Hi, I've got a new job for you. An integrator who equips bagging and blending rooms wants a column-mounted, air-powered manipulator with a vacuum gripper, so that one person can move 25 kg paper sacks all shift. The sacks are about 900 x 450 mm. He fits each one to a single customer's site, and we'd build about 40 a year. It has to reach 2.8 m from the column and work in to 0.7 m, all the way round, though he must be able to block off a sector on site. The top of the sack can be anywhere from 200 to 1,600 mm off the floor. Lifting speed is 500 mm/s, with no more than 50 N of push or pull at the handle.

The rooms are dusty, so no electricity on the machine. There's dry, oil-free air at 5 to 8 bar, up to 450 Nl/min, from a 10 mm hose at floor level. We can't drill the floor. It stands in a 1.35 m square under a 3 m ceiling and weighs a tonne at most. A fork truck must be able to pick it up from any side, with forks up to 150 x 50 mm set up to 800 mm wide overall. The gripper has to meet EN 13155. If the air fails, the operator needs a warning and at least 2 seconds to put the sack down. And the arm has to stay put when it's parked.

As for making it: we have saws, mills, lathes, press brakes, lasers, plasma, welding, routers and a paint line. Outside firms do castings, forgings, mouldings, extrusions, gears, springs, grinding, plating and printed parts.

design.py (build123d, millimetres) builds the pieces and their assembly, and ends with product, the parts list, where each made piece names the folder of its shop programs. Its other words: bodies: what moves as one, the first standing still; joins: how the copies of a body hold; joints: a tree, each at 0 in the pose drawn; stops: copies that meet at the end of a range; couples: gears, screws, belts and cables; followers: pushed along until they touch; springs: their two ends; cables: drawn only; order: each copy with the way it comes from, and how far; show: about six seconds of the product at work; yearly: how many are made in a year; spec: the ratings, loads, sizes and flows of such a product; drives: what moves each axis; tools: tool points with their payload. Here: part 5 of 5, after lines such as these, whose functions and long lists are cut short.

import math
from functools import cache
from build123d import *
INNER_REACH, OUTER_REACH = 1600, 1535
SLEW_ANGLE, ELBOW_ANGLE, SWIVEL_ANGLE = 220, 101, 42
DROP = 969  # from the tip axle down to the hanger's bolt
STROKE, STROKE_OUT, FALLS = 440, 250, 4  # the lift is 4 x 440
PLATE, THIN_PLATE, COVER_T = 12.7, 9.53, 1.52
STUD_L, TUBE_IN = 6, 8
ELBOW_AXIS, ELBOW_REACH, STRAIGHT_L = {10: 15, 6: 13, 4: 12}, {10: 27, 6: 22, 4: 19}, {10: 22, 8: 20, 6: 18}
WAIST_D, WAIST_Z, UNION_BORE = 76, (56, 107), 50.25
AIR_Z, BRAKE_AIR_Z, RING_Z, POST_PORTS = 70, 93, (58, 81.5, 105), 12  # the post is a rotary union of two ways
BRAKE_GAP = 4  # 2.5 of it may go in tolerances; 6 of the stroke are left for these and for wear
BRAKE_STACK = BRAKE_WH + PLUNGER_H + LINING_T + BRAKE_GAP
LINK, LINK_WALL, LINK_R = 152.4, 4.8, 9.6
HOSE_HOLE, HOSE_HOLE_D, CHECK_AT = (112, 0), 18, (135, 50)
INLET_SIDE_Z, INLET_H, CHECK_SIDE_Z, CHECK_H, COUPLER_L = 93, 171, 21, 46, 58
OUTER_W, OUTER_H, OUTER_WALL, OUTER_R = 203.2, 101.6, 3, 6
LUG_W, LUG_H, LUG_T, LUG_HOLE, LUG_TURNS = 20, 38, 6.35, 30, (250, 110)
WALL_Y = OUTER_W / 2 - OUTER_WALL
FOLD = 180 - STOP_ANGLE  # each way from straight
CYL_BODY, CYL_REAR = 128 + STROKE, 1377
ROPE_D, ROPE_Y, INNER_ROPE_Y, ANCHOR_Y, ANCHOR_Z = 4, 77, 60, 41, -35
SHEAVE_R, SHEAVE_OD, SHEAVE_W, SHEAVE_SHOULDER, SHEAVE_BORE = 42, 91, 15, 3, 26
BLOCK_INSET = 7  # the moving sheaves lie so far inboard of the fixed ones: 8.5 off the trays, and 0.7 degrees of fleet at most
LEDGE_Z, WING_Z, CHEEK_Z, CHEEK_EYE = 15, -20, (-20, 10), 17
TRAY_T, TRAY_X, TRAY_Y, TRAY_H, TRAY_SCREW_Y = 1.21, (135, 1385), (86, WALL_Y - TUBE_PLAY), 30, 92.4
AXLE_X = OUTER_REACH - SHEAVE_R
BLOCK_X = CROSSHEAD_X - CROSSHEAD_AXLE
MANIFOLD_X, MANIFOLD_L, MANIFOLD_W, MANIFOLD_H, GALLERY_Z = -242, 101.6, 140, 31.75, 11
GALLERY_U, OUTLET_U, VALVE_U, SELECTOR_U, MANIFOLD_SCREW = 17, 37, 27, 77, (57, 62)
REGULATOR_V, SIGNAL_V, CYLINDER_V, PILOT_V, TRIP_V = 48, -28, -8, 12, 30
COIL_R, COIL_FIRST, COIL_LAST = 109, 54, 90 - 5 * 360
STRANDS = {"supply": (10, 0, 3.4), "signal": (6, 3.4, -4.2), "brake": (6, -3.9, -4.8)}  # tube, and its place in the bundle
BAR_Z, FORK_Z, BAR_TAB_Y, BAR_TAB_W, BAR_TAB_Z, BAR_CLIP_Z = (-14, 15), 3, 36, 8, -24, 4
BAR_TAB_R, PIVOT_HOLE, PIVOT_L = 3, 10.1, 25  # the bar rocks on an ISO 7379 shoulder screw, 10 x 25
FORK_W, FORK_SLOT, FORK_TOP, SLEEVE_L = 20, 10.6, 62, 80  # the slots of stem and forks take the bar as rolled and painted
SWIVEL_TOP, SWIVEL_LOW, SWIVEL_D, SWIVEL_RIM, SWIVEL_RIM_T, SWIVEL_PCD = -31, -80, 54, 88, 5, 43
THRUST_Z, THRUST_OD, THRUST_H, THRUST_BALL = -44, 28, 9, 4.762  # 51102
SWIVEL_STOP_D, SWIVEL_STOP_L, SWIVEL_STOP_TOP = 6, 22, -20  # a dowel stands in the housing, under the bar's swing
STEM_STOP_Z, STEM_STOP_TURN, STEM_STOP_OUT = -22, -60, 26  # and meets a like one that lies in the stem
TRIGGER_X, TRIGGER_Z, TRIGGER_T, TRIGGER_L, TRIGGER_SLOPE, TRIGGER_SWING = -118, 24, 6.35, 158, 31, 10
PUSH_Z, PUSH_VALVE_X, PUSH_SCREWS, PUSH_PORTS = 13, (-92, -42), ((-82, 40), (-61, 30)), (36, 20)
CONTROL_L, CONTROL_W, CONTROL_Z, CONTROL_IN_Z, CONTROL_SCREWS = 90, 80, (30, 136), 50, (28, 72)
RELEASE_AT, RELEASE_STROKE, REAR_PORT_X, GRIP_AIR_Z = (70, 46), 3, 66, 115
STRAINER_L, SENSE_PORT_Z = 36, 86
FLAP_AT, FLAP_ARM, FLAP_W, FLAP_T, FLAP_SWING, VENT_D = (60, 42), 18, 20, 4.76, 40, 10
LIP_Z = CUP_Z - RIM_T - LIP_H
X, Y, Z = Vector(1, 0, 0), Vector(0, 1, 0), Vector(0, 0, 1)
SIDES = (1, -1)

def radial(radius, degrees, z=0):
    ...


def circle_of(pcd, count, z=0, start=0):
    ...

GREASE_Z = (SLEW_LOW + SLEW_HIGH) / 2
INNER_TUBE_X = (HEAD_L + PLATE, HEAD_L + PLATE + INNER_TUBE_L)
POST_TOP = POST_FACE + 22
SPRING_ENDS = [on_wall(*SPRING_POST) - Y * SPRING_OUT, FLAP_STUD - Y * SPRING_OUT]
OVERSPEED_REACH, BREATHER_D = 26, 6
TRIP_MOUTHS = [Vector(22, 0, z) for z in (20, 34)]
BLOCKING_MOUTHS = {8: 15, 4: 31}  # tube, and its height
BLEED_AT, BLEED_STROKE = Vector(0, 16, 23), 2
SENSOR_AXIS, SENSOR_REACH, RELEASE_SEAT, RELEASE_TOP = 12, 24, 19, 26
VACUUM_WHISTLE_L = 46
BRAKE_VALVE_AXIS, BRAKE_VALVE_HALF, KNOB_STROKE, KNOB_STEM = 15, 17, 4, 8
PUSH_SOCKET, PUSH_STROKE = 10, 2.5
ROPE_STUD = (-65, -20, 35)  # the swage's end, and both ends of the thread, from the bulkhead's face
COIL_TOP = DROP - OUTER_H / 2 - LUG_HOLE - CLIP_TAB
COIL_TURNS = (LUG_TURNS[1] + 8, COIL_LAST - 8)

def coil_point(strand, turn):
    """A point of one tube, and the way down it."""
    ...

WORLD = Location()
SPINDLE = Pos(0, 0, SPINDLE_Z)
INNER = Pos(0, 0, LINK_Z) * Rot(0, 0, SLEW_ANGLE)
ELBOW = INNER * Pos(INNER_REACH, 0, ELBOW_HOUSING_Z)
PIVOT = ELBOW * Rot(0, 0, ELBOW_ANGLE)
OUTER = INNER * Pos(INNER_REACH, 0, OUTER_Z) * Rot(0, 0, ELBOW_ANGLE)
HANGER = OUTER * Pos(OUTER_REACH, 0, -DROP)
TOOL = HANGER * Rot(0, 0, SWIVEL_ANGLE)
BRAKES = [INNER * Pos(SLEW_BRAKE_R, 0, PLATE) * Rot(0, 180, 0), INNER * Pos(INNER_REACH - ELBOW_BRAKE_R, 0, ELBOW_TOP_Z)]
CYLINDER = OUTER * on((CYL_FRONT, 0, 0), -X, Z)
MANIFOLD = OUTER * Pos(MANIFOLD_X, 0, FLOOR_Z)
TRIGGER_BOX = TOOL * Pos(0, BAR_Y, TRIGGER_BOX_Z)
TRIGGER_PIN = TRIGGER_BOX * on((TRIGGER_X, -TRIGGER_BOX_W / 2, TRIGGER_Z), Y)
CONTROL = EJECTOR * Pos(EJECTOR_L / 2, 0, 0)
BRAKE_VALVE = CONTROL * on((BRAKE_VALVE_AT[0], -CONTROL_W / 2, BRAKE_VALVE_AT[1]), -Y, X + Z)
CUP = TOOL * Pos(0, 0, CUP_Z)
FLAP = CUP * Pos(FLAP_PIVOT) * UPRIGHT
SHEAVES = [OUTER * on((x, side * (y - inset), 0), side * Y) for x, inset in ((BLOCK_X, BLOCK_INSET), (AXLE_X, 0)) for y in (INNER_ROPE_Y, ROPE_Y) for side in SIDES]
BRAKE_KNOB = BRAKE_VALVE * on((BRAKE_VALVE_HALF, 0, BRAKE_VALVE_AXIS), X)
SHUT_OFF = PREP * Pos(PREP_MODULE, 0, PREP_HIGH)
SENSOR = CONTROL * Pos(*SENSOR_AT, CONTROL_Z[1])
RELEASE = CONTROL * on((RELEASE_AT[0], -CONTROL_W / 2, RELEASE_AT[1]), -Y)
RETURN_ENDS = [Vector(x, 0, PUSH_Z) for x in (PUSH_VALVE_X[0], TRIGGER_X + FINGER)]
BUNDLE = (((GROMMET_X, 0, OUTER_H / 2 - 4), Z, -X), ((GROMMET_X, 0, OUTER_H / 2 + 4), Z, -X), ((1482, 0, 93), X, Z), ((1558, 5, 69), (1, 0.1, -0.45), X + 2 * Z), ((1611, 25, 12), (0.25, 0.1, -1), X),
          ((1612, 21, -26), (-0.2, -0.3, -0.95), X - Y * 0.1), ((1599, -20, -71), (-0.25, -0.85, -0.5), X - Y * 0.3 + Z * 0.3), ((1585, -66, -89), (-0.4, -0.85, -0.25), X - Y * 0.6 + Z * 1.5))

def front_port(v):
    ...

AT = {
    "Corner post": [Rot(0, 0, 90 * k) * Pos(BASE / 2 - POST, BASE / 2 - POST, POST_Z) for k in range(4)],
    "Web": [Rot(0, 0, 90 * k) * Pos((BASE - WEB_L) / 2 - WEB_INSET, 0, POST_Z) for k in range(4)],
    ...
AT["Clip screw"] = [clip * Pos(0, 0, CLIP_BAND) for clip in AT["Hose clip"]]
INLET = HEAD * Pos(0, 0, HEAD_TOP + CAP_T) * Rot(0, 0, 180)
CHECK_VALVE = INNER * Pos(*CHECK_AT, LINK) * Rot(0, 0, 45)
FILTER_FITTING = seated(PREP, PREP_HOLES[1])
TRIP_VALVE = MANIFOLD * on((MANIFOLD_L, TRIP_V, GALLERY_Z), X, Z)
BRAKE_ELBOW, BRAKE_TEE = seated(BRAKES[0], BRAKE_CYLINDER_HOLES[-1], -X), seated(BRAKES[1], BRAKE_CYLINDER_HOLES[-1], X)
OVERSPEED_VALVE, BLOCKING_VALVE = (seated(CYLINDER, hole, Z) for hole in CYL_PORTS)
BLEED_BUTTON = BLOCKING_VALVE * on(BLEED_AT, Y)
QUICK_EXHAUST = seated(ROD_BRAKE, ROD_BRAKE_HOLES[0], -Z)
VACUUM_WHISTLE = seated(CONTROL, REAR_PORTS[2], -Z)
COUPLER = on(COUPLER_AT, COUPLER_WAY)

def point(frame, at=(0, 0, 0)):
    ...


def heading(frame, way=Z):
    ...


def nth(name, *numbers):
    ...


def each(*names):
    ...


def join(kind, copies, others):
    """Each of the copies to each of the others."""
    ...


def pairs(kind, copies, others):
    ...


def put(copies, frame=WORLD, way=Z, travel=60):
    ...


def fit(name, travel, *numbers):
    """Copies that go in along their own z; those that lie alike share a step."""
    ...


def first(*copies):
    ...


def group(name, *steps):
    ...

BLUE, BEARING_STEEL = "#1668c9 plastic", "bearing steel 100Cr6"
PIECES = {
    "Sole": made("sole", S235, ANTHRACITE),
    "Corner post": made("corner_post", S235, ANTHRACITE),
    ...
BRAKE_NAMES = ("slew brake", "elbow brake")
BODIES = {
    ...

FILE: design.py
    "inner": [*each("Slew bearing cup", "Slew seal", "Slew housing", "Grease nipple", "Slew cap", "Cap screw", "Head floor", "Head roof", "Roof grommet", "Link flange", "Inner tube", "Stop dog", "Elbow floor", "Elbow roof",
                    "Elbow housing", "Cover tab", "Head cover", "Elbow cover", "Box cover screw", "Brake cylinder", "Brake guide", "Brake screw", "Buffer", "Brake elbow", "Brake tee", "Inlet swivel", "Check valve",
                    "Filter bracket", "Clinch nut", "Bracket screw", "Preparation unit", "Filter bowl", "Preparation screw", "Filter fitting", "Receiver", "Receiver bolt", "Drain cock",
                    "Main bearing cup", "Post bearing cup", "Elbow bearing cup", "Elbow seal", "Elbow end cap", "Stop lug", "Top lug", "Blanking screw"), *nth("Main elbow", 1, 2, 3, 8), "Union elbow-1"],
    "inlet": ["Inlet spindle-1"],
    **{name: [f"{piece}-{n}" for piece in ("Brake rod", "Brake plunger", "Plunger screw", "Brake lining")] for n, name in enumerate(BRAKE_NAMES, 1)},
    "outer": [*each("Outer tube", "Elbow post", "Elbow bearing cone", "Union O-ring", "Elbow tab washer", "Elbow nut", "Elbow disc", "Doubler", "Coil lug", "Post screw", "Stop sleeve", "Stop screw", "Manifold",
                    "Manifold screw", "Manifold plug", "Lift fitting", "Trip valve", "Pilot regulator", "Amplifier", "Selector", "Valve screw", "Lift cylinder", "Blocking valve", "Overspeed valve", "Nose plate",
                    "Cylinder gauge", "Rod brake", "Rod brake screw", "Quick exhaust", "Feed tray", "Tray stay", "Nose nut", "Service cover", "Service cover screw", "Hose band",
                    "Bulkhead", "Cheek", "Hose tray", "Tray screw", "Cylinder screw", "Tip axle", "End spacer", "Rope stud", "Stud nut", "Axle screw", "Nose screw", "Grommet", "Rear cover", "End cover", "Tip cover", "Link cover screw",
                    "Rope guide", "Rope keeper", "Rope guide screw", "Post bearing cone", "Overload valve", "Axle washer", "Supply coil", "Signal coil", "Brake coil"),
              *nth("Main elbow", 4, 5, 6), "Union elbow-2", "Signal fitting-1", *nth("Bearing inner ring", 5, 6, 7, 8), *nth("Spacer", 5, 6, 7, 8), *nth("Hose clip", 1, 2), *nth("Clip screw", 1, 2)],
    "piston": [*each("Lift rod", "Rod nut", "Crosshead", "Axle set screw", "Block axle", "Shoe", "Roof skid"), *nth("Bearing inner ring", 1, 2, 3, 4), *nth("Spacer", 1, 2, 3, 4, 9, 10)],
    **{f"sheave {n}": [f"Sheave-{n}", f"Bearing outer ring-{n}", f"Sheave circlip-{n}"] for n in range(1, 9)},
    "hanger": [*each("Hanger bar", "Rope fork", "Rope sleeve", "Fork screw", "Fork nut"), "Hose clip-3", "Clip screw-3"],
    "stem": [*each("Stem", "Hanger bolt", "Hanger nut", "Thrust shaft washer", "Stem washer", "Stem nut", "Stem pin"), "Bearing inner ring-9", "Swivel stop-1"],
    "tool": [*each("Swivel housing", "Thrust housing washer", "Neck", "Swivel screw", "Frame plate", "Handle arm", "Handlebar", "Grip", "Clamp top", "Clamp bottom", "Clamp screw", "Clamp riser",
                   "Trigger box", "Trigger valve", "Trigger valve screw", "Trigger pin", "Trigger clip", "Ejector", "Ejector screw", "Exhaust nipple", "Silencer", "Control valve",
                   "Control valve screw", "Strainer", "Sensing valve", "Brake valve", "Brake muffler", "Gasket", "Adapter", "Relief valve", "Cup top", "Cup wall", "Cup rim", "Lip", "Screen",
                   "Screen spacer", "Cup screw", "Flap washer", "Flap screw", "Flap stop", "Spring post", "Spring post nut", "Flap spring", "Sack",
                   "Trigger spring", "Release valve", "Vacuum gauge", "Vacuum whistle", "Warning whistle", "Counterweight", "Counterweight stud", "Counterweight nut"),
             "Bearing outer ring-9", "Main elbow-7", *nth("Signal fitting", 2, 3, 4, 5), "Flap nut-1", "Swivel stop-2"],
    "thrust cage": ["Thrust balls-1"],
    "trigger": each("Trigger", "Trigger hub"),
    "brake knob": ["Brake knob-1"],
    "release button": ["Release button-1"],
    "bleed button": ["Bleed button-1"],
    "shut-off": ["Shut-off knob-1"],
    "valve plunger": ["Trigger valve plunger-1"],
    "flap": [*each("Vent flap", "Knob stud", "Flap knob"), "Flap nut-2"],
}

# Steel is joined by MAG fillet welds, the trigger and the aluminium cup by TIG; linings are bonded with epoxy, the lip with contact adhesive.
# Screws without a locking nut get thread locker, and pipe threads sealant. The press fit only keeps shoes and skids on while the unit goes in; then the link's walls do.
JOINS = [
    *join("weld", each("Corner post", "Web", "Centre post"), ["Sole-1"]), *join("weld", each("Corner post", "Web"), ["Deck-1"]),
    *join("weld", each("Gusset"), each("Foot plate", "Column")), *join("weld", ["Column-1"], each("Foot plate", "Column flange")),
    *join("weld", each("Link flange", "Stop dog", "Top lug"), ["Inner tube-1"]), *join("weld", each("Elbow floor", "Elbow roof"), ["Elbow housing-1"]),
    *join("weld", each("Head floor", "Head roof"), ["Link flange-1"]), *join("weld", nth("Cover tab", 1, 2), ["Link flange-1"]),
    *join("weld", each("Elbow floor", "Elbow roof", "Stop lug"), ["Link flange-2"]), ["Stop lug-1", "Elbow roof-1", "weld"], *join("weld", nth("Cover tab", 3, 4), ["Link flange-2"]),
    *join("weld", each("Doubler", "Coil lug"), ["Outer tube-1"]), *join("weld", each("Cheek"), ["Bulkhead-1"]),
    *join("weld", each("Frame plate", "Handle arm"), ["Neck-1"]), *join("weld", each("Cup top", "Cup rim"), ["Cup wall-1"]), ["Trigger hub-1", "Trigger-1", "weld"],
    *join("press", each("Main bearing cup", "Slew bearing cup", "Slew seal"), ["Slew housing-1"]), *join("press", each("Post bearing cup", "Elbow bearing cup", "Elbow seal", "Elbow end cap"), ["Elbow housing-1"]),
    *pairs("press", each("Brake guide"), each("Head floor", "Elbow roof")), ["Stem pin-1", "Stem-1", "press"], *pairs("press", each("Swivel stop"), each("Stem", "Swivel housing")),
    *pairs("press", each("Bearing outer ring"), each("Sheave", "Swivel housing")), *join("press", each("Shoe"), ["Block axle-1"]), *join("press", each("Roof skid"), ["Crosshead-1"]),
    *pairs("press", each("Rope sleeve"), each("Rope fork")), *join("press", each("Grip"), ["Handlebar-1"]), *join("press", each("Flap stop"), ["Cup wall-1"]),
    *join("press", each("Main bearing cone", "Slew bearing cone"), ["Spindle-1"]), *join("press", each("Post bearing cone", "Elbow bearing cone"), ["Elbow post-1"]), ["Bearing inner ring-9", "Stem-1", "press"],
    *join("press", each("Clinch nut"), ["Filter bracket-1"]),
    *join("clamp", each("Clamp bottom"), ["Handlebar-1"]),
    *pairs("glue", each("Brake lining"), each("Brake plunger")), ["Lip-1", "Cup rim-1", "glue"],
]


def joint(name, kind, base, frame, limits=None, way=Z, at=(0, 0, 0), moves=None, **more):
    return dict(name=name, type=kind, on=base, moves=moves or name, at=point(frame, at), axis=heading(frame, way), **({"range": limits} if limits else {}), **more)


ELBOW_RANGE = [-FOLD - ELBOW_ANGLE, FOLD - ELBOW_ANGLE]
PISTON_RANGE = [-STROKE_OUT, STROKE - STROKE_OUT]
SWIVEL_GAP = math.degrees(math.asin(2 * SWIVEL_STOP_D / SWIVEL_PCD))
SWIVEL_RANGE = [STEM_STOP_TURN + turn - SWIVEL_ANGLE for turn in (SWIVEL_GAP, 360 - SWIVEL_GAP)]  # more of it unwinds the hoses than winds them
TAB_CORNER = Vector(BAR_TAB_Y + BAR_TAB_W / 2 - BAR_TAB_R, -BAR_TAB_Z - BAR_TAB_R)
ROCK = math.degrees(math.asin((-SWIVEL_TOP - BAR_TAB_R) / TAB_CORNER.length) - math.atan2(TAB_CORNER.Y, TAB_CORNER.X))  # 11.6 degrees: a sack 130 mm off centre, or 31 mm between the ropes
JOINTS = [
    # Endless, when the rotary union is fed from overhead; the dog is for sector stops, which are set on site. The hose that trails to the floor allows one turn
    joint("slew", "hinge", "base", SPINDLE, at=Z * GREASE_Z, moves="inner"),
    joint("inlet", "hinge", "inner", INLET, at=Z * (INLET_SIDE_Z + 30)),
    joint("elbow", "hinge", "inner", ELBOW, ELBOW_RANGE, at=Z * RING_Z[1], moves="outer"),
    joint("lift", "cord", "outer", OUTER, [-FALLS * mm for mm in PISTON_RANGE[::-1]], -Z, (OUTER_REACH, 0, -OUTER_H / 2), "hanger"),
    joint("rock", "hinge", "hanger", HANGER, [-ROCK, ROCK], X, moves="stem", holds_by="load"),
    joint("swivel", "hinge", "stem", HANGER, SWIVEL_RANGE, at=Z * THRUST_Z, moves="tool"),
    joint("thrust cage", "hinge", "tool", TOOL, at=Z * (THRUST_Z - THRUST_H / 2)),
    joint("piston", "slide", "outer", CYLINDER, PISTON_RANGE),
    *(joint(name, "slide", "inner", brake, [0, BRAKE_GAP]) for name, brake in zip(BRAKE_NAMES, BRAKES)),
    *(joint(f"sheave {n}", "hinge", "piston" if n <= 4 else "outer", place) for n, place in enumerate(SHEAVES, 1)),
    joint("trigger", "hinge", "tool", TRIGGER_BOX, [0, TRIGGER_SWING], -Y, (TRIGGER_X, 0, TRIGGER_Z), holds_by="hand"),
    joint("valve plunger", "slide", "tool", TRIGGER_BOX, [0, PUSH_STROKE], X, (PUSH_VALVE_X[0], 0, PUSH_Z)),
    joint("flap", "hinge", "tool", FLAP, [0, FLAP_SWING]),
    joint("brake knob", "slide", "tool", BRAKE_KNOB, [0, KNOB_STROKE], -Z, holds_by=["Brake knob-1", "Brake valve-1"]),
    joint("release button", "slide", "tool", RELEASE, [0, RELEASE_STROKE], -Z, Z * RELEASE_SEAT, holds_by="hand"),
    joint("bleed button", "slide", "outer", BLEED_BUTTON, [0, BLEED_STROKE], -Z, holds_by="hand"),
    joint("shut-off", "hinge", "inner", SHUT_OFF, [0, 90], holds_by=["Shut-off knob-1", "Preparation unit-1"]),
]


def via(body, frame, *marks):
    """Points of a rope or hose on one body, each with its heading."""
    return [[body, point(frame, at), heading(frame, way)] for at, way in marks]


def leaves(body, frame, mouth, way):
    """A tube that comes out of a push-in socket."""
    return via(body, frame, (Vector(mouth) - way * TUBE_IN, way), (Vector(mouth) + way * 2, way))


def back(marks):
    return [[body, at, [-v for v in way]] for body, at, way in marks[::-1]]


def elbow_mouth(body, frame, tube, side=1):
    return leaves(body, frame, (side * ELBOW_REACH[tube], 0, ELBOW_AXIS[tube]), side * X)


def straight_mouth(body, frame, tube):
    return leaves(body, frame, Z * STRAIGHT_L[tube], Z)


def cable(d, finish, *parts):
    return {"d": d, "finish": finish, "through": [mark for part in parts for mark in part]}


def wrap(body, x, y, start, end):
    """A rope round a sheave, between two angles that run from +x up to +z."""
    sense = 1 if end > start else -1
    turns = [math.radians(turn) for turn in range(start, end + sense, 30 * sense)]
    return via(body, OUTER, *(((x + SHEAVE_R * math.cos(t), y, SHEAVE_R * math.sin(t)), (-sense * math.sin(t), 0, sense * math.cos(t))) for t in turns))


def rope(side):
    anchor, inner, outer, inset = side * ANCHOR_Y, side * INNER_ROPE_Y, side * ROPE_Y, side * BLOCK_INSET
    return cable(ROPE_D, "stainless steel", via("outer", OUTER, ((CYL_REAR + ROPE_STUD[0] + 30, anchor, ANCHOR_Z), -X), ((CYL_REAR + ROPE_STUD[0] - 5, anchor, ANCHOR_Z), -X)),
                 wrap("piston", BLOCK_X, inner - inset, 270, 90), wrap("outer", AXLE_X, inner, 90, -90), wrap("piston", BLOCK_X, outer - inset, 270, 90), wrap("outer", AXLE_X, outer, 90, 0),
                 via("outer", OUTER, ((OUTER_REACH, outer, -OUTER_H / 2), -Z)), via("hanger", HANGER, ((0, outer, FORK_TOP + SLEEVE_L), -Z), ((0, outer, FORK_TOP - 15), -Z)))


HOSE_Y = WALL_Y - 5.7
WALL_Z = {"supply": LEDGE_Z + 9, "signal": LEDGE_Z + 17.5, "brake": LEDGE_Z + 24}  # the three lie on one another in one tray
FEED_Z = {"lift": LEDGE_Z + 8, "blocking": LEDGE_Z + 14.5, "rod brake": LEDGE_Z + 19}  # and so do these in the other
TO_THE_GROMMET = {"supply": ((1426, -38, 16), (0.2, 1, -0.25)), "signal": ((1437, -55, 19), (-0.05, 1, -0.5)), "brake": ((1443, -65, 23), (0.35, 1, -0.8))}


def to_the_coil(strand):
    """From the tray, out through the grommet, over the tip cover and through both clips."""
    side, up = STRANDS[strand][1:]
    marks = [((TRAY_X[1], -HOSE_Y, WALL_Z[strand]), X), TO_THE_GROMMET[strand]]
    for at, way, normal in BUNDLE:
        across_it = Vector(way).cross(normal).normalized()
        marks.append((Vector(at) - across_it * side + across_it.cross(Vector(way).normalized()) * up, way))
    for turn in range(LUG_TURNS[0] + 8, COIL_TURNS[0] - 1, -20):
        marks.append((Vector(OUTER_REACH, 0, COIL_TOP - DROP + up) + radial(COIL_R + side, turn), radial(1, turn - 90)))
    return via("outer", OUTER, *marks)


# The supply hose's turn round the swivel: body, frame, place and heading
SWIVEL_LOOP = (("hanger", HANGER, (70, 72, -10), (0.4, -0.75, -0.6)), ("tool", TOOL, (30, -56, -66), (-1, -0.45, -0.5)), ("tool", TOOL, (-58, -20, -88), (-0.35, 1, -0.1)), ("tool", TOOL, (0, 62, -92), X))


def from_the_coil(strand):
    """The three hoses stay side by side for one loose turn round the swivel, which opens and closes as the tool turns."""
    side, up = (own - main for own, main in zip(STRANDS[strand][1:], STRANDS["supply"][1:]))
    marks = via("hanger", HANGER, coil_point(strand, COIL_TURNS[1]))
    for body, frame, at, way in SWIVEL_LOOP:
        out = Z.cross(Vector(way)).normalized()
        marks += via(body, frame, (Vector(at) + out * side + Vector(way).normalized().cross(out) * up, way))
    return marks


BLUE_HOSE, NAVY_HOSE, BLACK_HOSE = BLUE, "#12357a plastic", "black rubber"
MAIN, UNION, SIGNAL = AT["Main elbow"], AT["Union elbow"], AT["Signal fitting"]
LINK_HOSE_Y, LINK_HOSE_Z = 53, LINK_WALL + 5.5

# The only supply is dry shop air, 5 to 8 bar, set to 6; the ejector takes 220 Nl/min and loses 0.6 bar on its way, the lift up to 160; nothing is electric.
# Main line, 10 mm: coupler, rotary union, check valve, shut-off valve, filter regulator, receiver, elbow post, manifold, coil, ejector. The check valve keeps the receiver's air if the supply fails.
# Lift: two pilot regulators (1.2 bar empty, 3.2 bar loaded), selector, amplifier, 8 mm tube, blocking valve, cylinder. Nothing throttles it: the hand feels about 20 N, and 45 N at 500 mm/s.
# Overload: the sealed valve holds the amplifier's pilot under 4 bar, 500 N on the ropes; at full reach the base then has a margin of 2.0 against tipping.
# Pilots, 4 mm: the trip valve holds the blocking valve open and, through the overspeed valve, the rod brake. The brake's 3000 N stand against 1590 N from the loaded tool, and 2010 N from the cylinder.
# Runaway (a lost sack, a lost load signal, a burst tube): at 0.7 m/s either way the overspeed valve lets the brake close, for 2 s. A lost sack would lift the tool about 250 mm; the quick exhaust in the brake's port shortens that.
# Loss of air: the whistle sounds 0.5 bar under the working pressure. For 7.4 s more, or 3.8 s at a 5 bar supply, the sack stays balanced, and can be lowered all the way. At 3.6 bar, while the supply still bears the load's 3.2,
# the trip valve shuts blocking valve and brake: the tool then neither sinks nor rises, with or without its sack. The ejector runs on for about 8 s; paper leaks, so nothing holds it longer.
# Lock-out: the padlocked shut-off valve vents receiver and manifold, and the regulator's gauge shows it. What the blocking valve traps shows on the cylinder's gauge; its red button, under the cover at the tip, bleeds it.
# Load signal, 6 mm: the control valve's grip air, sensing valve, coil, selector. It goes off at 7 kPa, before the sack can fall at 5.6. At the 30 kPa of the relief valve the cup holds 1300 N.
# Failing vacuum (EN 13155): under 12 kPa, twice what the sack needs, the gauge in front of the operator is in the red, and grip air blows the vacuum whistle through a 6 mm tube.
# Trigger: two 6 mm tubes to the control valve; alone, it only grips. Release takes both hands (EN 13155), one on the trigger and one on the shrouded button, which bleeds the valve's release pilot.
# Grip air goes off first, so that the lift returns to empty, and the blow-off follows 1 s later.
# Brake line, 6 mm: knob valve on the tool, coil, elbow post, both brake cylinders. They park the arm against drift, and need air.
CABLES = [
    rope(1), rope(-1),
    cable(10, NAVY_HOSE, leaves("inlet", INLET, Z * INLET_H, Z), via("inner", INNER, ((85, -30, 425), X - Y * 0.35), ((235, -92, 260), (0.25, -0.05, -1)), ((265, -100, 0), -Z)),
          via("base", WORLD, ((-237, -22, 1900), (0.1, 0.4, -1)), ((-168, 245, 1450), (0, 0.45, -1)), ((-198, 420, 1033), (0, 0.45, -1)), ((-175, 600, 673), (0.2, 0.55, -1)), ((-11, 825, 315), (0.65, 0.75, -1)),
              ((161, 1000, 110), (0.9, 0.7, -0.8)), ((325, 1075, 16), (1, -0.1, -0.1))), back(leaves("base", COUPLER, Z * COUPLER_L, Z))),
    cable(10, NAVY_HOSE, leaves("inner", INLET, (36, 0, INLET_SIDE_Z), X), via("inner", INNER, ((-92, 5, 335), Z), ((10, 22, 432), X + Y * 0.15), ((125, 40, 320), (0.2, 0.05, -1))), back(leaves("inner", CHECK_VALVE, Z * CHECK_H, Z))),
    cable(10, BLACK_HOSE, leaves("inner", CHECK_VALVE, (30, 0, CHECK_SIDE_Z), X), via("inner", INNER, ((245, 150, 186), (1, 0.5, 0.3)), ((335, 155, 205), (1, -0.25, 0))), back(elbow_mouth("inner", MAIN[0], 10))),
    cable(10, BLACK_HOSE, straight_mouth("inner", FILTER_FITTING, 10), via("inner", INNER, ((184, 132, 62), (-0.5, 0.3, -1)), ((128, 172, 17), (-1, 0.5, -0.2))), back(elbow_mouth("inner", MAIN[7], 10))),
    cable(10, BLACK_HOSE, elbow_mouth("inner", MAIN[1], 10),
          via("inner", INNER, ((180, 170, 296), (-0.05, -0.1, 1)), ((148, 82, 385), (-0.4, -1, 0)), ((114, 4, 290), (-0.03, -0.08, -1)), ((*HOSE_HOLE, LINK), -Z), ((*HOSE_HOLE, LINK - PLATE), -Z), ((158, 14, 96), (1, 0.45, -0.1)),
              ((INNER_TUBE_X[0], 38, 84), (1, 0.25, -0.3)), ((480, LINK_HOSE_Y, LINK_HOSE_Z), X), ((1150, LINK_HOSE_Y, LINK_HOSE_Z), X), ((INNER_TUBE_X[1], LINK_HOSE_Y, 62), (1, 0, 0.18))), back(elbow_mouth("inner", MAIN[2], 10))),
    cable(6, BLACK_HOSE, elbow_mouth("inner", UNION[0], 6), back(elbow_mouth("inner", BRAKE_TEE, 6))),
    cable(6, BLACK_HOSE, elbow_mouth("inner", BRAKE_TEE, 6, -1),
          via("inner", INNER, ((INNER_TUBE_X[1], -51, 74), (-1, 0, -0.2)), ((1150, -51, LINK_HOSE_Z - 2), -X), ((480, -51, LINK_HOSE_Z - 2), -X), ((INNER_TUBE_X[0], -51, 60), (-1, 0, 0.12))), back(elbow_mouth("inner", BRAKE_ELBOW, 6))),
    cable(10, BLUE_HOSE, elbow_mouth("outer", MAIN[3], 10), via("outer", OUTER, ((-66, 22, -17), (-1, 0.8, 0)), ((-102, 72, -22), (-0.9, 1, -0.2)), ((-145, 86, -34), (-1, 0, -0.1))), back(elbow_mouth("outer", MAIN[4], 10))),
    cable(8, BLUE_HOSE, straight_mouth("outer", front_port(CYLINDER_V), 8),
          via("outer", OUTER, ((-58, -3, -10), (1, 0.25, 0.8)), ((10, 47, 20), (1, 0.8, 0)), *(((x, HOSE_Y, FEED_Z["lift"]), X) for x in (120, 1110)), ((1187, HOSE_Y, LEDGE_Z + 14), X), ((1243, 76, LEDGE_Z + 11), (1, -0.5, -0.4))),
          back(leaves("outer", BLOCKING_VALVE, (28, 0, BLOCKING_MOUTHS[8]), X))),
    cable(4, BLACK_HOSE, leaves("outer", TRIP_VALVE, TRIP_MOUTHS[1], X),
          via("outer", OUTER, ((-20, 62, 28), (1, 0.5, 0)), *(((x, HOSE_Y, FEED_Z["blocking"]), X) for x in (120, 1100)), ((1187, HOSE_Y, LEDGE_Z + 21), X), ((1279, 80, LEDGE_Z + 10), (1, -0.25, -0.7))),
          back(leaves("outer", BLOCKING_VALVE, (28, 0, BLOCKING_MOUTHS[4]), X))),
    cable(4, BLACK_HOSE, leaves("outer", TRIP_VALVE, TRIP_MOUTHS[0], X),
          via("outer", OUTER, ((-30, 62, 34), (1, 0.5, 0)), *(((x, HOSE_Y, FEED_Z["rod brake"]), X) for x in (120, 860)), ((884, 84, 31), (1, -0.9, -0.4)), ((892, 66, 13), (-0.3, -0.6, -0.8))),
          back(leaves("outer", OVERSPEED_VALVE, (-OVERSPEED_REACH, 0, ELBOW_AXIS[4]), -X))),
    cable(4, BLACK_HOSE, leaves("outer", OVERSPEED_VALVE, (OVERSPEED_REACH, 0, ELBOW_AXIS[4]), X), back(elbow_mouth("outer", QUICK_EXHAUST, 4))),
    cable(10, BLUE_HOSE, elbow_mouth("outer", MAIN[5], 10), via("outer", OUTER, ((-40, -HOSE_Y, WALL_Z["supply"]), X)), to_the_coil("supply")),
    cable(6, "#3f8fe0 plastic", straight_mouth("outer", SIGNAL[0], 6), via("outer", OUTER, ((-78, -36, -5), (1, -0.35, 0.9)), ((60, -HOSE_Y, WALL_Z["signal"]), X)), to_the_coil("signal")),
    cable(6, BLACK_HOSE, elbow_mouth("outer", UNION[1], 6), via("outer", OUTER, ((48, -62, 16), (1, -0.3, 1.2)), ((TRAY_X[0], -HOSE_Y, WALL_Z["brake"]), X)), to_the_coil("brake")),
    cable(10, BLACK_HOSE, from_the_coil("supply"), via("tool", TOOL, ((140, 30, -90), (1, -0.3, -0.25))), back(elbow_mouth("tool", MAIN[6], 10))),
    cable(6, BLACK_HOSE, from_the_coil("signal"), via("tool", TOOL, ((34, 35, -120), (0.1, -1, -0.6))), back(leaves("tool", SENSOR, (-SENSOR_REACH, 0, SENSOR_AXIS), -X))),
    cable(6, BLACK_HOSE, straight_mouth("tool", SIGNAL[1], 6), via("tool", CONTROL, ((43, 88, 131), (-1, 0, 0.7))), back(leaves("tool", SENSOR, (0, SENSOR_REACH, SENSOR_AXIS), Y))),
    cable(6, BLACK_HOSE, straight_mouth("tool", SIGNAL[4], 6), via("tool", CONTROL, ((REAR_PORT_X, CONTROL_W / 2 + VACUUM_WHISTLE_L + 2, SENSE_PORT_Z), Y), ((43, 111, SENSE_PORT_Z), -X)), back(leaves("tool", VACUUM_WHISTLE, Z * VACUUM_WHISTLE_L, Z))),
    cable(6, BLACK_HOSE, from_the_coil("brake"), via("tool", TOOL, ((44, 8, -102), (0, -1, -0.1)), ((60, -48, -125), (0.7, -0.4, -0.7))), back(leaves("tool", BRAKE_VALVE, (0, 24, BRAKE_VALVE_AXIS), Y))),
    *(cable(6, BLACK_HOSE, leaves("tool", TRIGGER_BOX, (PUSH_VALVE_X[1] + 6, -8, z), X), via("tool", TOOL, (middle, way)), back(straight_mouth("tool", fitting, 6)))
      for z, middle, way, fitting in zip(PUSH_PORTS, ((55, -112, -84), (45, -130, -92)), ((0.5, 1, -0.1), (0.6, 1, 0)), SIGNAL[3:1:-1])),
]


def brake_steps(n):
    """Cylinder, plunger and lining go in as one, at the slew from the side and at the elbow through the floor, and come out so for a new lining."""
    brake, lift = BRAKES[n - 1], BRAKE_STACK - BRAKE_GAP + 5
    way_in = {"put": [f"@brake {n}"], "path": [[mm * v for v in heading(brake, way)] for mm, way in ((lift, -Z), (15, X), (150, Y))]} if n == 1 else put([f"@brake {n}"], brake, -Z, 170)
    return [*fit("Brake guide", 30, n), group(f"brake {n}", first(f"Brake cylinder-{n}", f"Brake rod-{n}"), *fit("Brake plunger", 20, n), *fit("Plunger screw", 50, n), *fit("Brake lining", 20, n)),
            way_in, *fit("Brake screw", 145, *range(4 * n - 3, 4 * n + 1))]


def bearing(n):
    return [f"Bearing outer ring-{n}", f"Bearing inner ring-{n}"]


def sheave_steps(*numbers):
    return [step for n in numbers for step in (group(f"sheave {n}", first(f"Sheave-{n}"), put(bearing(n), SHEAVES[n - 1], Z, 25), *fit("Sheave circlip", 15, n)), *fit("Spacer", 65, n), put([f"@sheave {n}"], SHEAVES[n - 1], Z, 60))]


ORDER = [
    first("Sole-1"), put(each("Corner post", "Web", "Centre post")), put(["Deck-1"]),
    *(step for n in range(1, 5) for step in (group(f"foot {n}", first(f"Foot pad-{n}", f"Foot stud-{n}"), put([f"Foot nut-{n}"])), put([f"@foot {n}"], way=-Z, travel=150))),
    group("column", first("Foot plate-1"), put(["Column-1"]), *(put([f"Gusset-{n}"], place, X + Y) for n, place in enumerate(AT["Gusset"], 1)), put(["Column flange-1"])),
    put(["@column"]), *fit("Column washer", 20), *fit("Column bolt", 70),
    put(each("Ballast")), *fit("Ballast bolt", 50),
    put(["Slew disc-1"]), put(["Spindle-1"]), *({"put": [copy], "path": [[0, 0, -55], list(way)]} for name in ("Spindle washer", "Spindle bolt") for copy, way in zip(each(name), circle_of(500, 6, 0, 30))),
    # Every cup and cone is driven home by a sleeve on its own ring. Each seal waits on its shaft, and a split ring under it presses it in as the housing and the shaft close
    put(["Slew seal-1"], travel=180), put(["Main bearing cone-1"], travel=170),
    group("slew housing", first("Slew housing-1"), put(["Main bearing cup-1"], way=-Z), put(["Slew bearing cup-1"])), put(["@slew housing"], travel=180),
    put(["Slew bearing cone-1"]), put(["Slew tab washer-1"], travel=35), put(["Slew nut-1"], travel=35),
    group("inner link", first("Inner tube-1"), put(["Link flange-1"], INNER, -X), put(["Stop dog-1"], way=-Z), put(["Top lug-1"]), put(each("Head floor", "Head roof") + nth("Cover tab", 1, 2), INNER, -X),
          # The elbow box is welded and then bored on its own; its seam to the tube lies 200 mm from the seats
          group("elbow box", first("Link flange-2"), put(each("Elbow floor", "Elbow roof") + nth("Cover tab", 3, 4), INNER, X), put(["Stop lug-1"]), put(["Elbow housing-1"], way=-Z, travel=170)),
          put(["@elbow box"], INNER, X), put(["Elbow bearing cup-1"], way=-Z), put(["Post bearing cup-1"]), put(["Blanking screw-1"], travel=20),
          *brake_steps(1), *brake_steps(2), *fit("Buffer", 20), put(["Brake elbow-1", "Brake tee-1", "Union elbow-1"], INNER, -Y), *fit("Main elbow", 50, 3)),
    put(["@inner link"], travel=230), put(["Grease nipple-1"], INNER, -X, 40),
    put(["Slew cap-1"]), *fit("Cap screw", 35), put(each("Inlet swivel", "Inlet spindle"), travel=30), put(each("Check valve", "Roof grommet"), travel=30),
    put(["Head cover-1"], INNER, -X, 300), put(["Elbow cover-1"], INNER, X, 280), *fit("Box cover screw", 20),
    group("bracket", first("Filter bracket-1"), *fit("Clinch nut", 20)), put(["@bracket"], INNER, Y), *fit("Bracket screw", 20),
    group("preparation unit", first(*each("Preparation unit", "Shut-off knob", "Filter bowl")), *fit("Main elbow", 25, 1), put(["Filter fitting-1"], FILTER_FITTING, Z, 25)),
    put(["@preparation unit"], INNER, Y), *fit("Preparation screw", 75),
    group("receiver", first("Receiver-1"), *fit("Main elbow", 25, 2), put(["Drain cock-1", "Main elbow-8"], way=-Z, travel=30)), put(["@receiver"]), *fit("Receiver bolt", 28),
    group("post", first("Elbow post-1"), put(["Elbow seal-1"], way=-Z, travel=160), put(["Post bearing cone-1"], way=-Z, travel=150), {"put": each("Union O-ring"), "in_place": "opened"}),  # the rings are stretched over it
    put(["@post"], travel=170),
    put(["Elbow bearing cone-1"], way=-Z), put(["Elbow tab washer-1"], way=-Z, travel=35), put(["Elbow nut-1"], way=-Z, travel=35), put(["Elbow end cap-1"], way=-Z, travel=25), put(["Elbow disc-1"]),
    group("outer link", first("Outer tube-1"), put(["Doubler-1"], OUTER, -X, 450), put(each("Coil lug"), way=-Z)), put(["@outer link"]), *fit("Post screw", 130),
    put(["Stop sleeve-1"], way=-Z, travel=30), put(["Stop screw-1"], way=-Z), *fit("Main elbow", 110, 4), *fit("Union elbow", 110, 2),
    group("manifold", first("Manifold-1"), *fit("Main elbow", 25, 5, 6), put(["Trip valve-1"], OUTER, X, 25), put(each("Manifold plug", "Lift fitting", "Overload valve") + ["Signal fitting-1"], OUTER, X, 65)),
    put(["@manifold"], OUTER, -X, 180), *fit("Manifold screw", 25), put(each("Pilot regulator", "Amplifier", "Selector"), travel=90), *fit("Valve screw", 90),
    group("lift unit", first("Lift cylinder-1", "Lift rod-1"), put(each("Blocking valve", "Bleed button", "Overspeed valve"), OUTER, Y, 25), put(["Cylinder gauge-1"], OUTER, -Y, 25),
          put(["Nose plate-1"], OUTER, -X, 420), put(["Rod brake-1"], OUTER, -X, 420), *fit("Rod brake screw", 130), put(["Quick exhaust-1"], OUTER, Y, 25),
          group("bulkhead", first("Bulkhead-1"), put(each("Cheek"), OUTER, X),
                group("rope studs 1", first("Rope stud-1"), put(["Stud nut-1"], OUTER, X)), put(["@rope studs 1"], OUTER, -X),
                group("rope studs 2", first("Rope stud-2"), put(["Stud nut-2"], OUTER, X)), put(["@rope studs 2"], OUTER, -X), *fit("Stud nut", 35, 3, 4), *fit("Stud nut", 35, 5, 6)),
          put(["@bulkhead"], OUTER, X, 90), *fit("Cylinder screw", 40),
          put(["Rod nut-1"], OUTER, -X), put(["Crosshead-1"], OUTER, -X), *fit("Roof skid", 20), put(["Block axle-1"], OUTER, Y, 160), put(["Axle set screw-1"], travel=25), put(["Tip axle-1"], OUTER, Y, 160),
          *sheave_steps(*range(1, 9)), *fit("Spacer", 25, 9, 10), *fit("End spacer", 30), *fit("Shoe", 25), put(each("Hose tray", "Feed tray")), put(["Tray stay-1"], way=-Z), *fit("Tray screw", 45)),
    put(["@lift unit"], OUTER, X, 1420), put(each("Axle washer"), OUTER, X), *fit("Axle screw", 30), *fit("Nose screw", 25), *fit("Nose nut", 20), put(["Grommet-1"], travel=20),
    *fit("Service cover", 20), *fit("Service cover screw", 20),
    put(["Tip cover-1"], OUTER, X), put(["Rope guide-1"], way=-Z, travel=30), put(["Rope keeper-1"], way=-Z, travel=30), *fit("Rope guide screw", 25),
    put(["Rear cover-1"], travel=90), put(["End cover-1"], OUTER, -X), *fit("Link cover screw", 20), *fit("Hose clip", 30, 1, 2), *fit("Clip screw", 20, 1, 2),
    group("tool", first("Swivel housing-1"), put(bearing(9), travel=25), put(["Stem-1"]), put(each("Thrust housing washer", "Thrust balls", "Thrust shaft washer"), way=-Z),
          put(["Stem washer-1"], way=-Z, travel=40), put(["Stem nut-1"], way=-Z, travel=40), put(["Stem pin-1"], TOOL, X, 45), *fit("Swivel stop", 35),
          group("tool frame", first("Neck-1"), put(["Frame plate-1"], way=-Z), put(["Handle arm-1"], TOOL, -Y),
                group("ejector", first("Ejector-1"), *fit("Exhaust nipple", 25), *fit("Silencer", 25), put(["Control valve-1"], TOOL, X), *fit("Control valve screw", 115), put(["Strainer-1"], TOOL, X, 25),
                      *fit("Main elbow", 25, 7), put(nth("Signal fitting", 3, 4), travel=25), put(each("Brake valve", "Brake knob"), TOOL, -Y, 25), put(["Brake muffler-1"], BRAKE_VALVE, -X, 25),
                      put(each("Release valve", "Release button"), TOOL, -Y, 25), put(["Vacuum gauge-1"], TOOL, -Y, 25),
                      put(nth("Signal fitting", 2, 5), TOOL, Y, 25), put(each("Vacuum whistle", "Warning whistle"), TOOL, Y, 25)),
                put(["@ejector"], way=-Z), *fit("Ejector screw", 35), put(["Sensing valve-1"], travel=25)),
          put(["@tool frame"], way=-Z), *fit("Swivel screw", 70),

          group("cup", first("Cup wall-1"), put(["Cup top-1"]), put(["Cup rim-1"], way=-Z), *fit("Flap stop", 20), put(["Lip-1"], way=-Z),
                group("flap", first("Vent flap-1"), put(["Knob stud-1"], FLAP, Z, 20), *fit("Flap nut", 45, 2), put(["Flap knob-1"], FLAP, Z, 20)), put(["@flap"], FLAP, Z, 20),
                put(["Flap washer-1"], FLAP, Z, 15), put(["Flap screw-1"], FLAP, Z, 25), *fit("Flap nut", 15, 1),
                group("spring post", first("Spring post-1"), put(["Spring post nut-1"], TOOL, Y, 15)), put(["@spring post"], TOOL, -Y, 20), put(["Flap spring-1"], travel=20)),
          put(["Gasket-1"], way=-Z), put(["Adapter-1"], way=-Z), put(["Relief valve-1"], TOOL, X, 25), put(["Gasket-2"], way=-Z), put(["@cup"], way=-Z),
          *fit("Screen spacer", 90), put(["Screen-1"], way=-Z, travel=80), *fit("Cup screw", 130),
          put(["Counterweight stud-1"], TOOL, Y, 30), put(["Counterweight nut-1"], TOOL, Y, 45), put(["Counterweight-1"], TOOL, Y, 40),
          group("handlebar", first("Handlebar-1"), *fit("Grip", 150), put(["Clamp top-2"]), put(["Clamp bottom-2"], way=-Z), put(["Clamp riser-1"]), put(["Trigger box-1"]), *fit("Clamp screw", 100, 3, 4),
                put(each("Trigger valve", "Trigger valve plunger")), *fit("Trigger valve screw", 20), put(["Trigger spring-1"], TOOL, -X, 25),
                group("trigger", first("Trigger-1"), put(["Trigger hub-1"], TOOL, Y)), put(["@trigger"], TOOL, -X, 40), put(["Trigger pin-1"], TOOL, -Y),
                put(["Trigger clip-1"], TRIGGER_PIN, -X, 15), put(["Clamp top-1"]), put(["Clamp bottom-1"], way=-Z)),
          put(["@handlebar"], TOOL, -Y, 80), *fit("Clamp screw", 60, 1, 2),
          put(["Hanger bar-1"]), put(["Hanger bolt-1"], HANGER, X), put(["Hanger nut-1"], HANGER, -X, 25), put(each("Rope fork")), put(each("Rope sleeve"), travel=25), *fit("Fork screw", 40), *fit("Fork nut", 20),
          *fit("Hose clip", 30, 3), *fit("Clip screw", 20, 3)),
    put(["@tool"], way=-Z, travel=100),
    *({"put": [copy], "in_place": "wound"} for copy in each("Supply coil", "Signal coil", "Brake coil")),  # they are bought as spirals, and twisted on round the ropes
    {"put": each("Hose band"), "in_place": "wound"}, put(["Air coupler-1"]), put(["Sack-1"], way=-Z, travel=100),
]

product = {
    "name": "Pneumatic twin-rope balancer with a vacuum gripper for sacks",
    "yearly": 40,
    "pieces": PIECES,
    "bodies": BODIES,
    "joins": JOINS,
    "joints": JOINTS,
    "stops": [*({"joint": "elbow", "at": at, "between": ["Stop sleeve-1", buffer]} for at, buffer in zip(ELBOW_RANGE, each("Buffer"))),
              *({"joint": "swivel", "at": at, "between": each("Swivel stop")} for at in SWIVEL_RANGE),
              *({"joint": "rock", "at": side * ROCK, "between": ["Hanger bar-1", "Swivel housing-1"]} for side in SIDES),
              *({"joint": "piston", "at": at, "between": ["Lift rod-1", "Lift cylinder-1"]} for at in PISTON_RANGE),
              {"joint": "slew brake", "at": BRAKE_GAP, "between": ["Brake lining-1", "Slew disc-1"]}, {"joint": "elbow brake", "at": BRAKE_GAP, "between": ["Brake lining-2", "Elbow disc-1"]},
              *({"joint": "trigger", "at": at, "between": ["Trigger-1", "Trigger box-1"]} for at in (0, TRIGGER_SWING)),
              *({"joint": "flap", "at": at, "between": ["Vent flap-1", stop]} for at, stop in zip((0, FLAP_SWING), each("Flap stop")))],
    "couples": [{"follows": "piston", "drive": "lift", "ratio": -1 / FALLS, "cable": True}],
    "followers": [{"joint": "valve plunger", "between": ["Trigger valve plunger-1", "Trigger-1"], "toward": -1}],
    "springs": [{"copy": "Flap spring-1", "from": ["tool", point(CUP, SPRING_ENDS[0])], "to": ["flap", point(CUP, SPRING_ENDS[1])]},
                {"copy": "Trigger spring-1", "from": ["tool", point(TRIGGER_BOX, RETURN_ENDS[0])], "to": ["trigger", point(TRIGGER_BOX, RETURN_ENDS[1])]},
                *({"copy": f"{strand.title()} coil-1", "from": ["outer", point(HANGER, coil_point(strand, COIL_TURNS[0])[0])], "to": ["hanger", point(HANGER, coil_point(strand, COIL_TURNS[1])[0])]} for strand in STRANDS)],
    # Slew, elbow and swivel are pushed by hand. The lift: 80 mm bore over four falls at the overload valve's 4 bar, rated less a tenth for friction; its brake is the one on the rod
    "drives": [{"joint": "lift", "by": ["Lift cylinder-1", "Lift rod-1"], "rated": 450, "peak": 500, "speed": 500, "brake": True},
               *({"joint": name, "by": [f"Brake cylinder-{n}", f"Brake rod-{n}"], "rated": 1800, "peak": 2400, "speed": 20} for n, name in enumerate(BRAKE_NAMES, 1))],
    "tools": [{"on": "Lip-1", "at": point(TOOL, Z * LIP_Z), "payload_kg": 25}],
    "cables": CABLES,
    "order": ORDER,
    "show": [{"move": {"lift": -300}, "seconds": 1},
             {"move": {"slew": 35, "elbow": -45, "swivel": 90}, "seconds": 2},
             {"move": {"lift": 840}, "seconds": 1.8},
             {"move": {"brake knob": KNOB_STROKE, "slew brake": BRAKE_GAP, "elbow brake": BRAKE_GAP, "trigger": TRIGGER_SWING, "release button": RELEASE_STROKE}, "seconds": 0.4},
             {"move": {"brake knob": 0, "slew brake": 0, "elbow brake": 0, "trigger": 0, "release button": 0}, "seconds": 0.3},
             {"move": {"lift": 0}, "seconds": 1.4},
             {"move": {"slew": 0, "elbow": 0, "swivel": 0}, "seconds": 1.6}],
    "spec": {"grams": 970000,
             "loads": [{"in": "Manifold-1", "bar": 8}, {"on": "Handlebar-1", "newtons": 400, "way": [0, 0, -1]}, {"joint": "trigger", "newtons": 100}],
             "flows": [{"of": "air", "bar": 8, "in": point(ELBOW, (0, WAIST_D / 2 - 8, AIR_Z)), "out": point(PIVOT, (0, POST_PORTS, POST_TOP - 9)), "bore": 5},
                       {"of": "air", "bar": 8, "in": point(ELBOW, (0, 8 - WAIST_D / 2, BRAKE_AIR_Z)), "out": point(PIVOT, (0, -POST_PORTS, POST_TOP - 9)), "bore": 3},
                       {"of": "air", "bar": 8, "in": point(MANIFOLD, (GALLERY_U, MANIFOLD_W / 2 - 9, GALLERY_Z)), "out": point(MANIFOLD, (GALLERY_U, 9 - MANIFOLD_W / 2, GALLERY_Z)), "bore": 8}]},
}
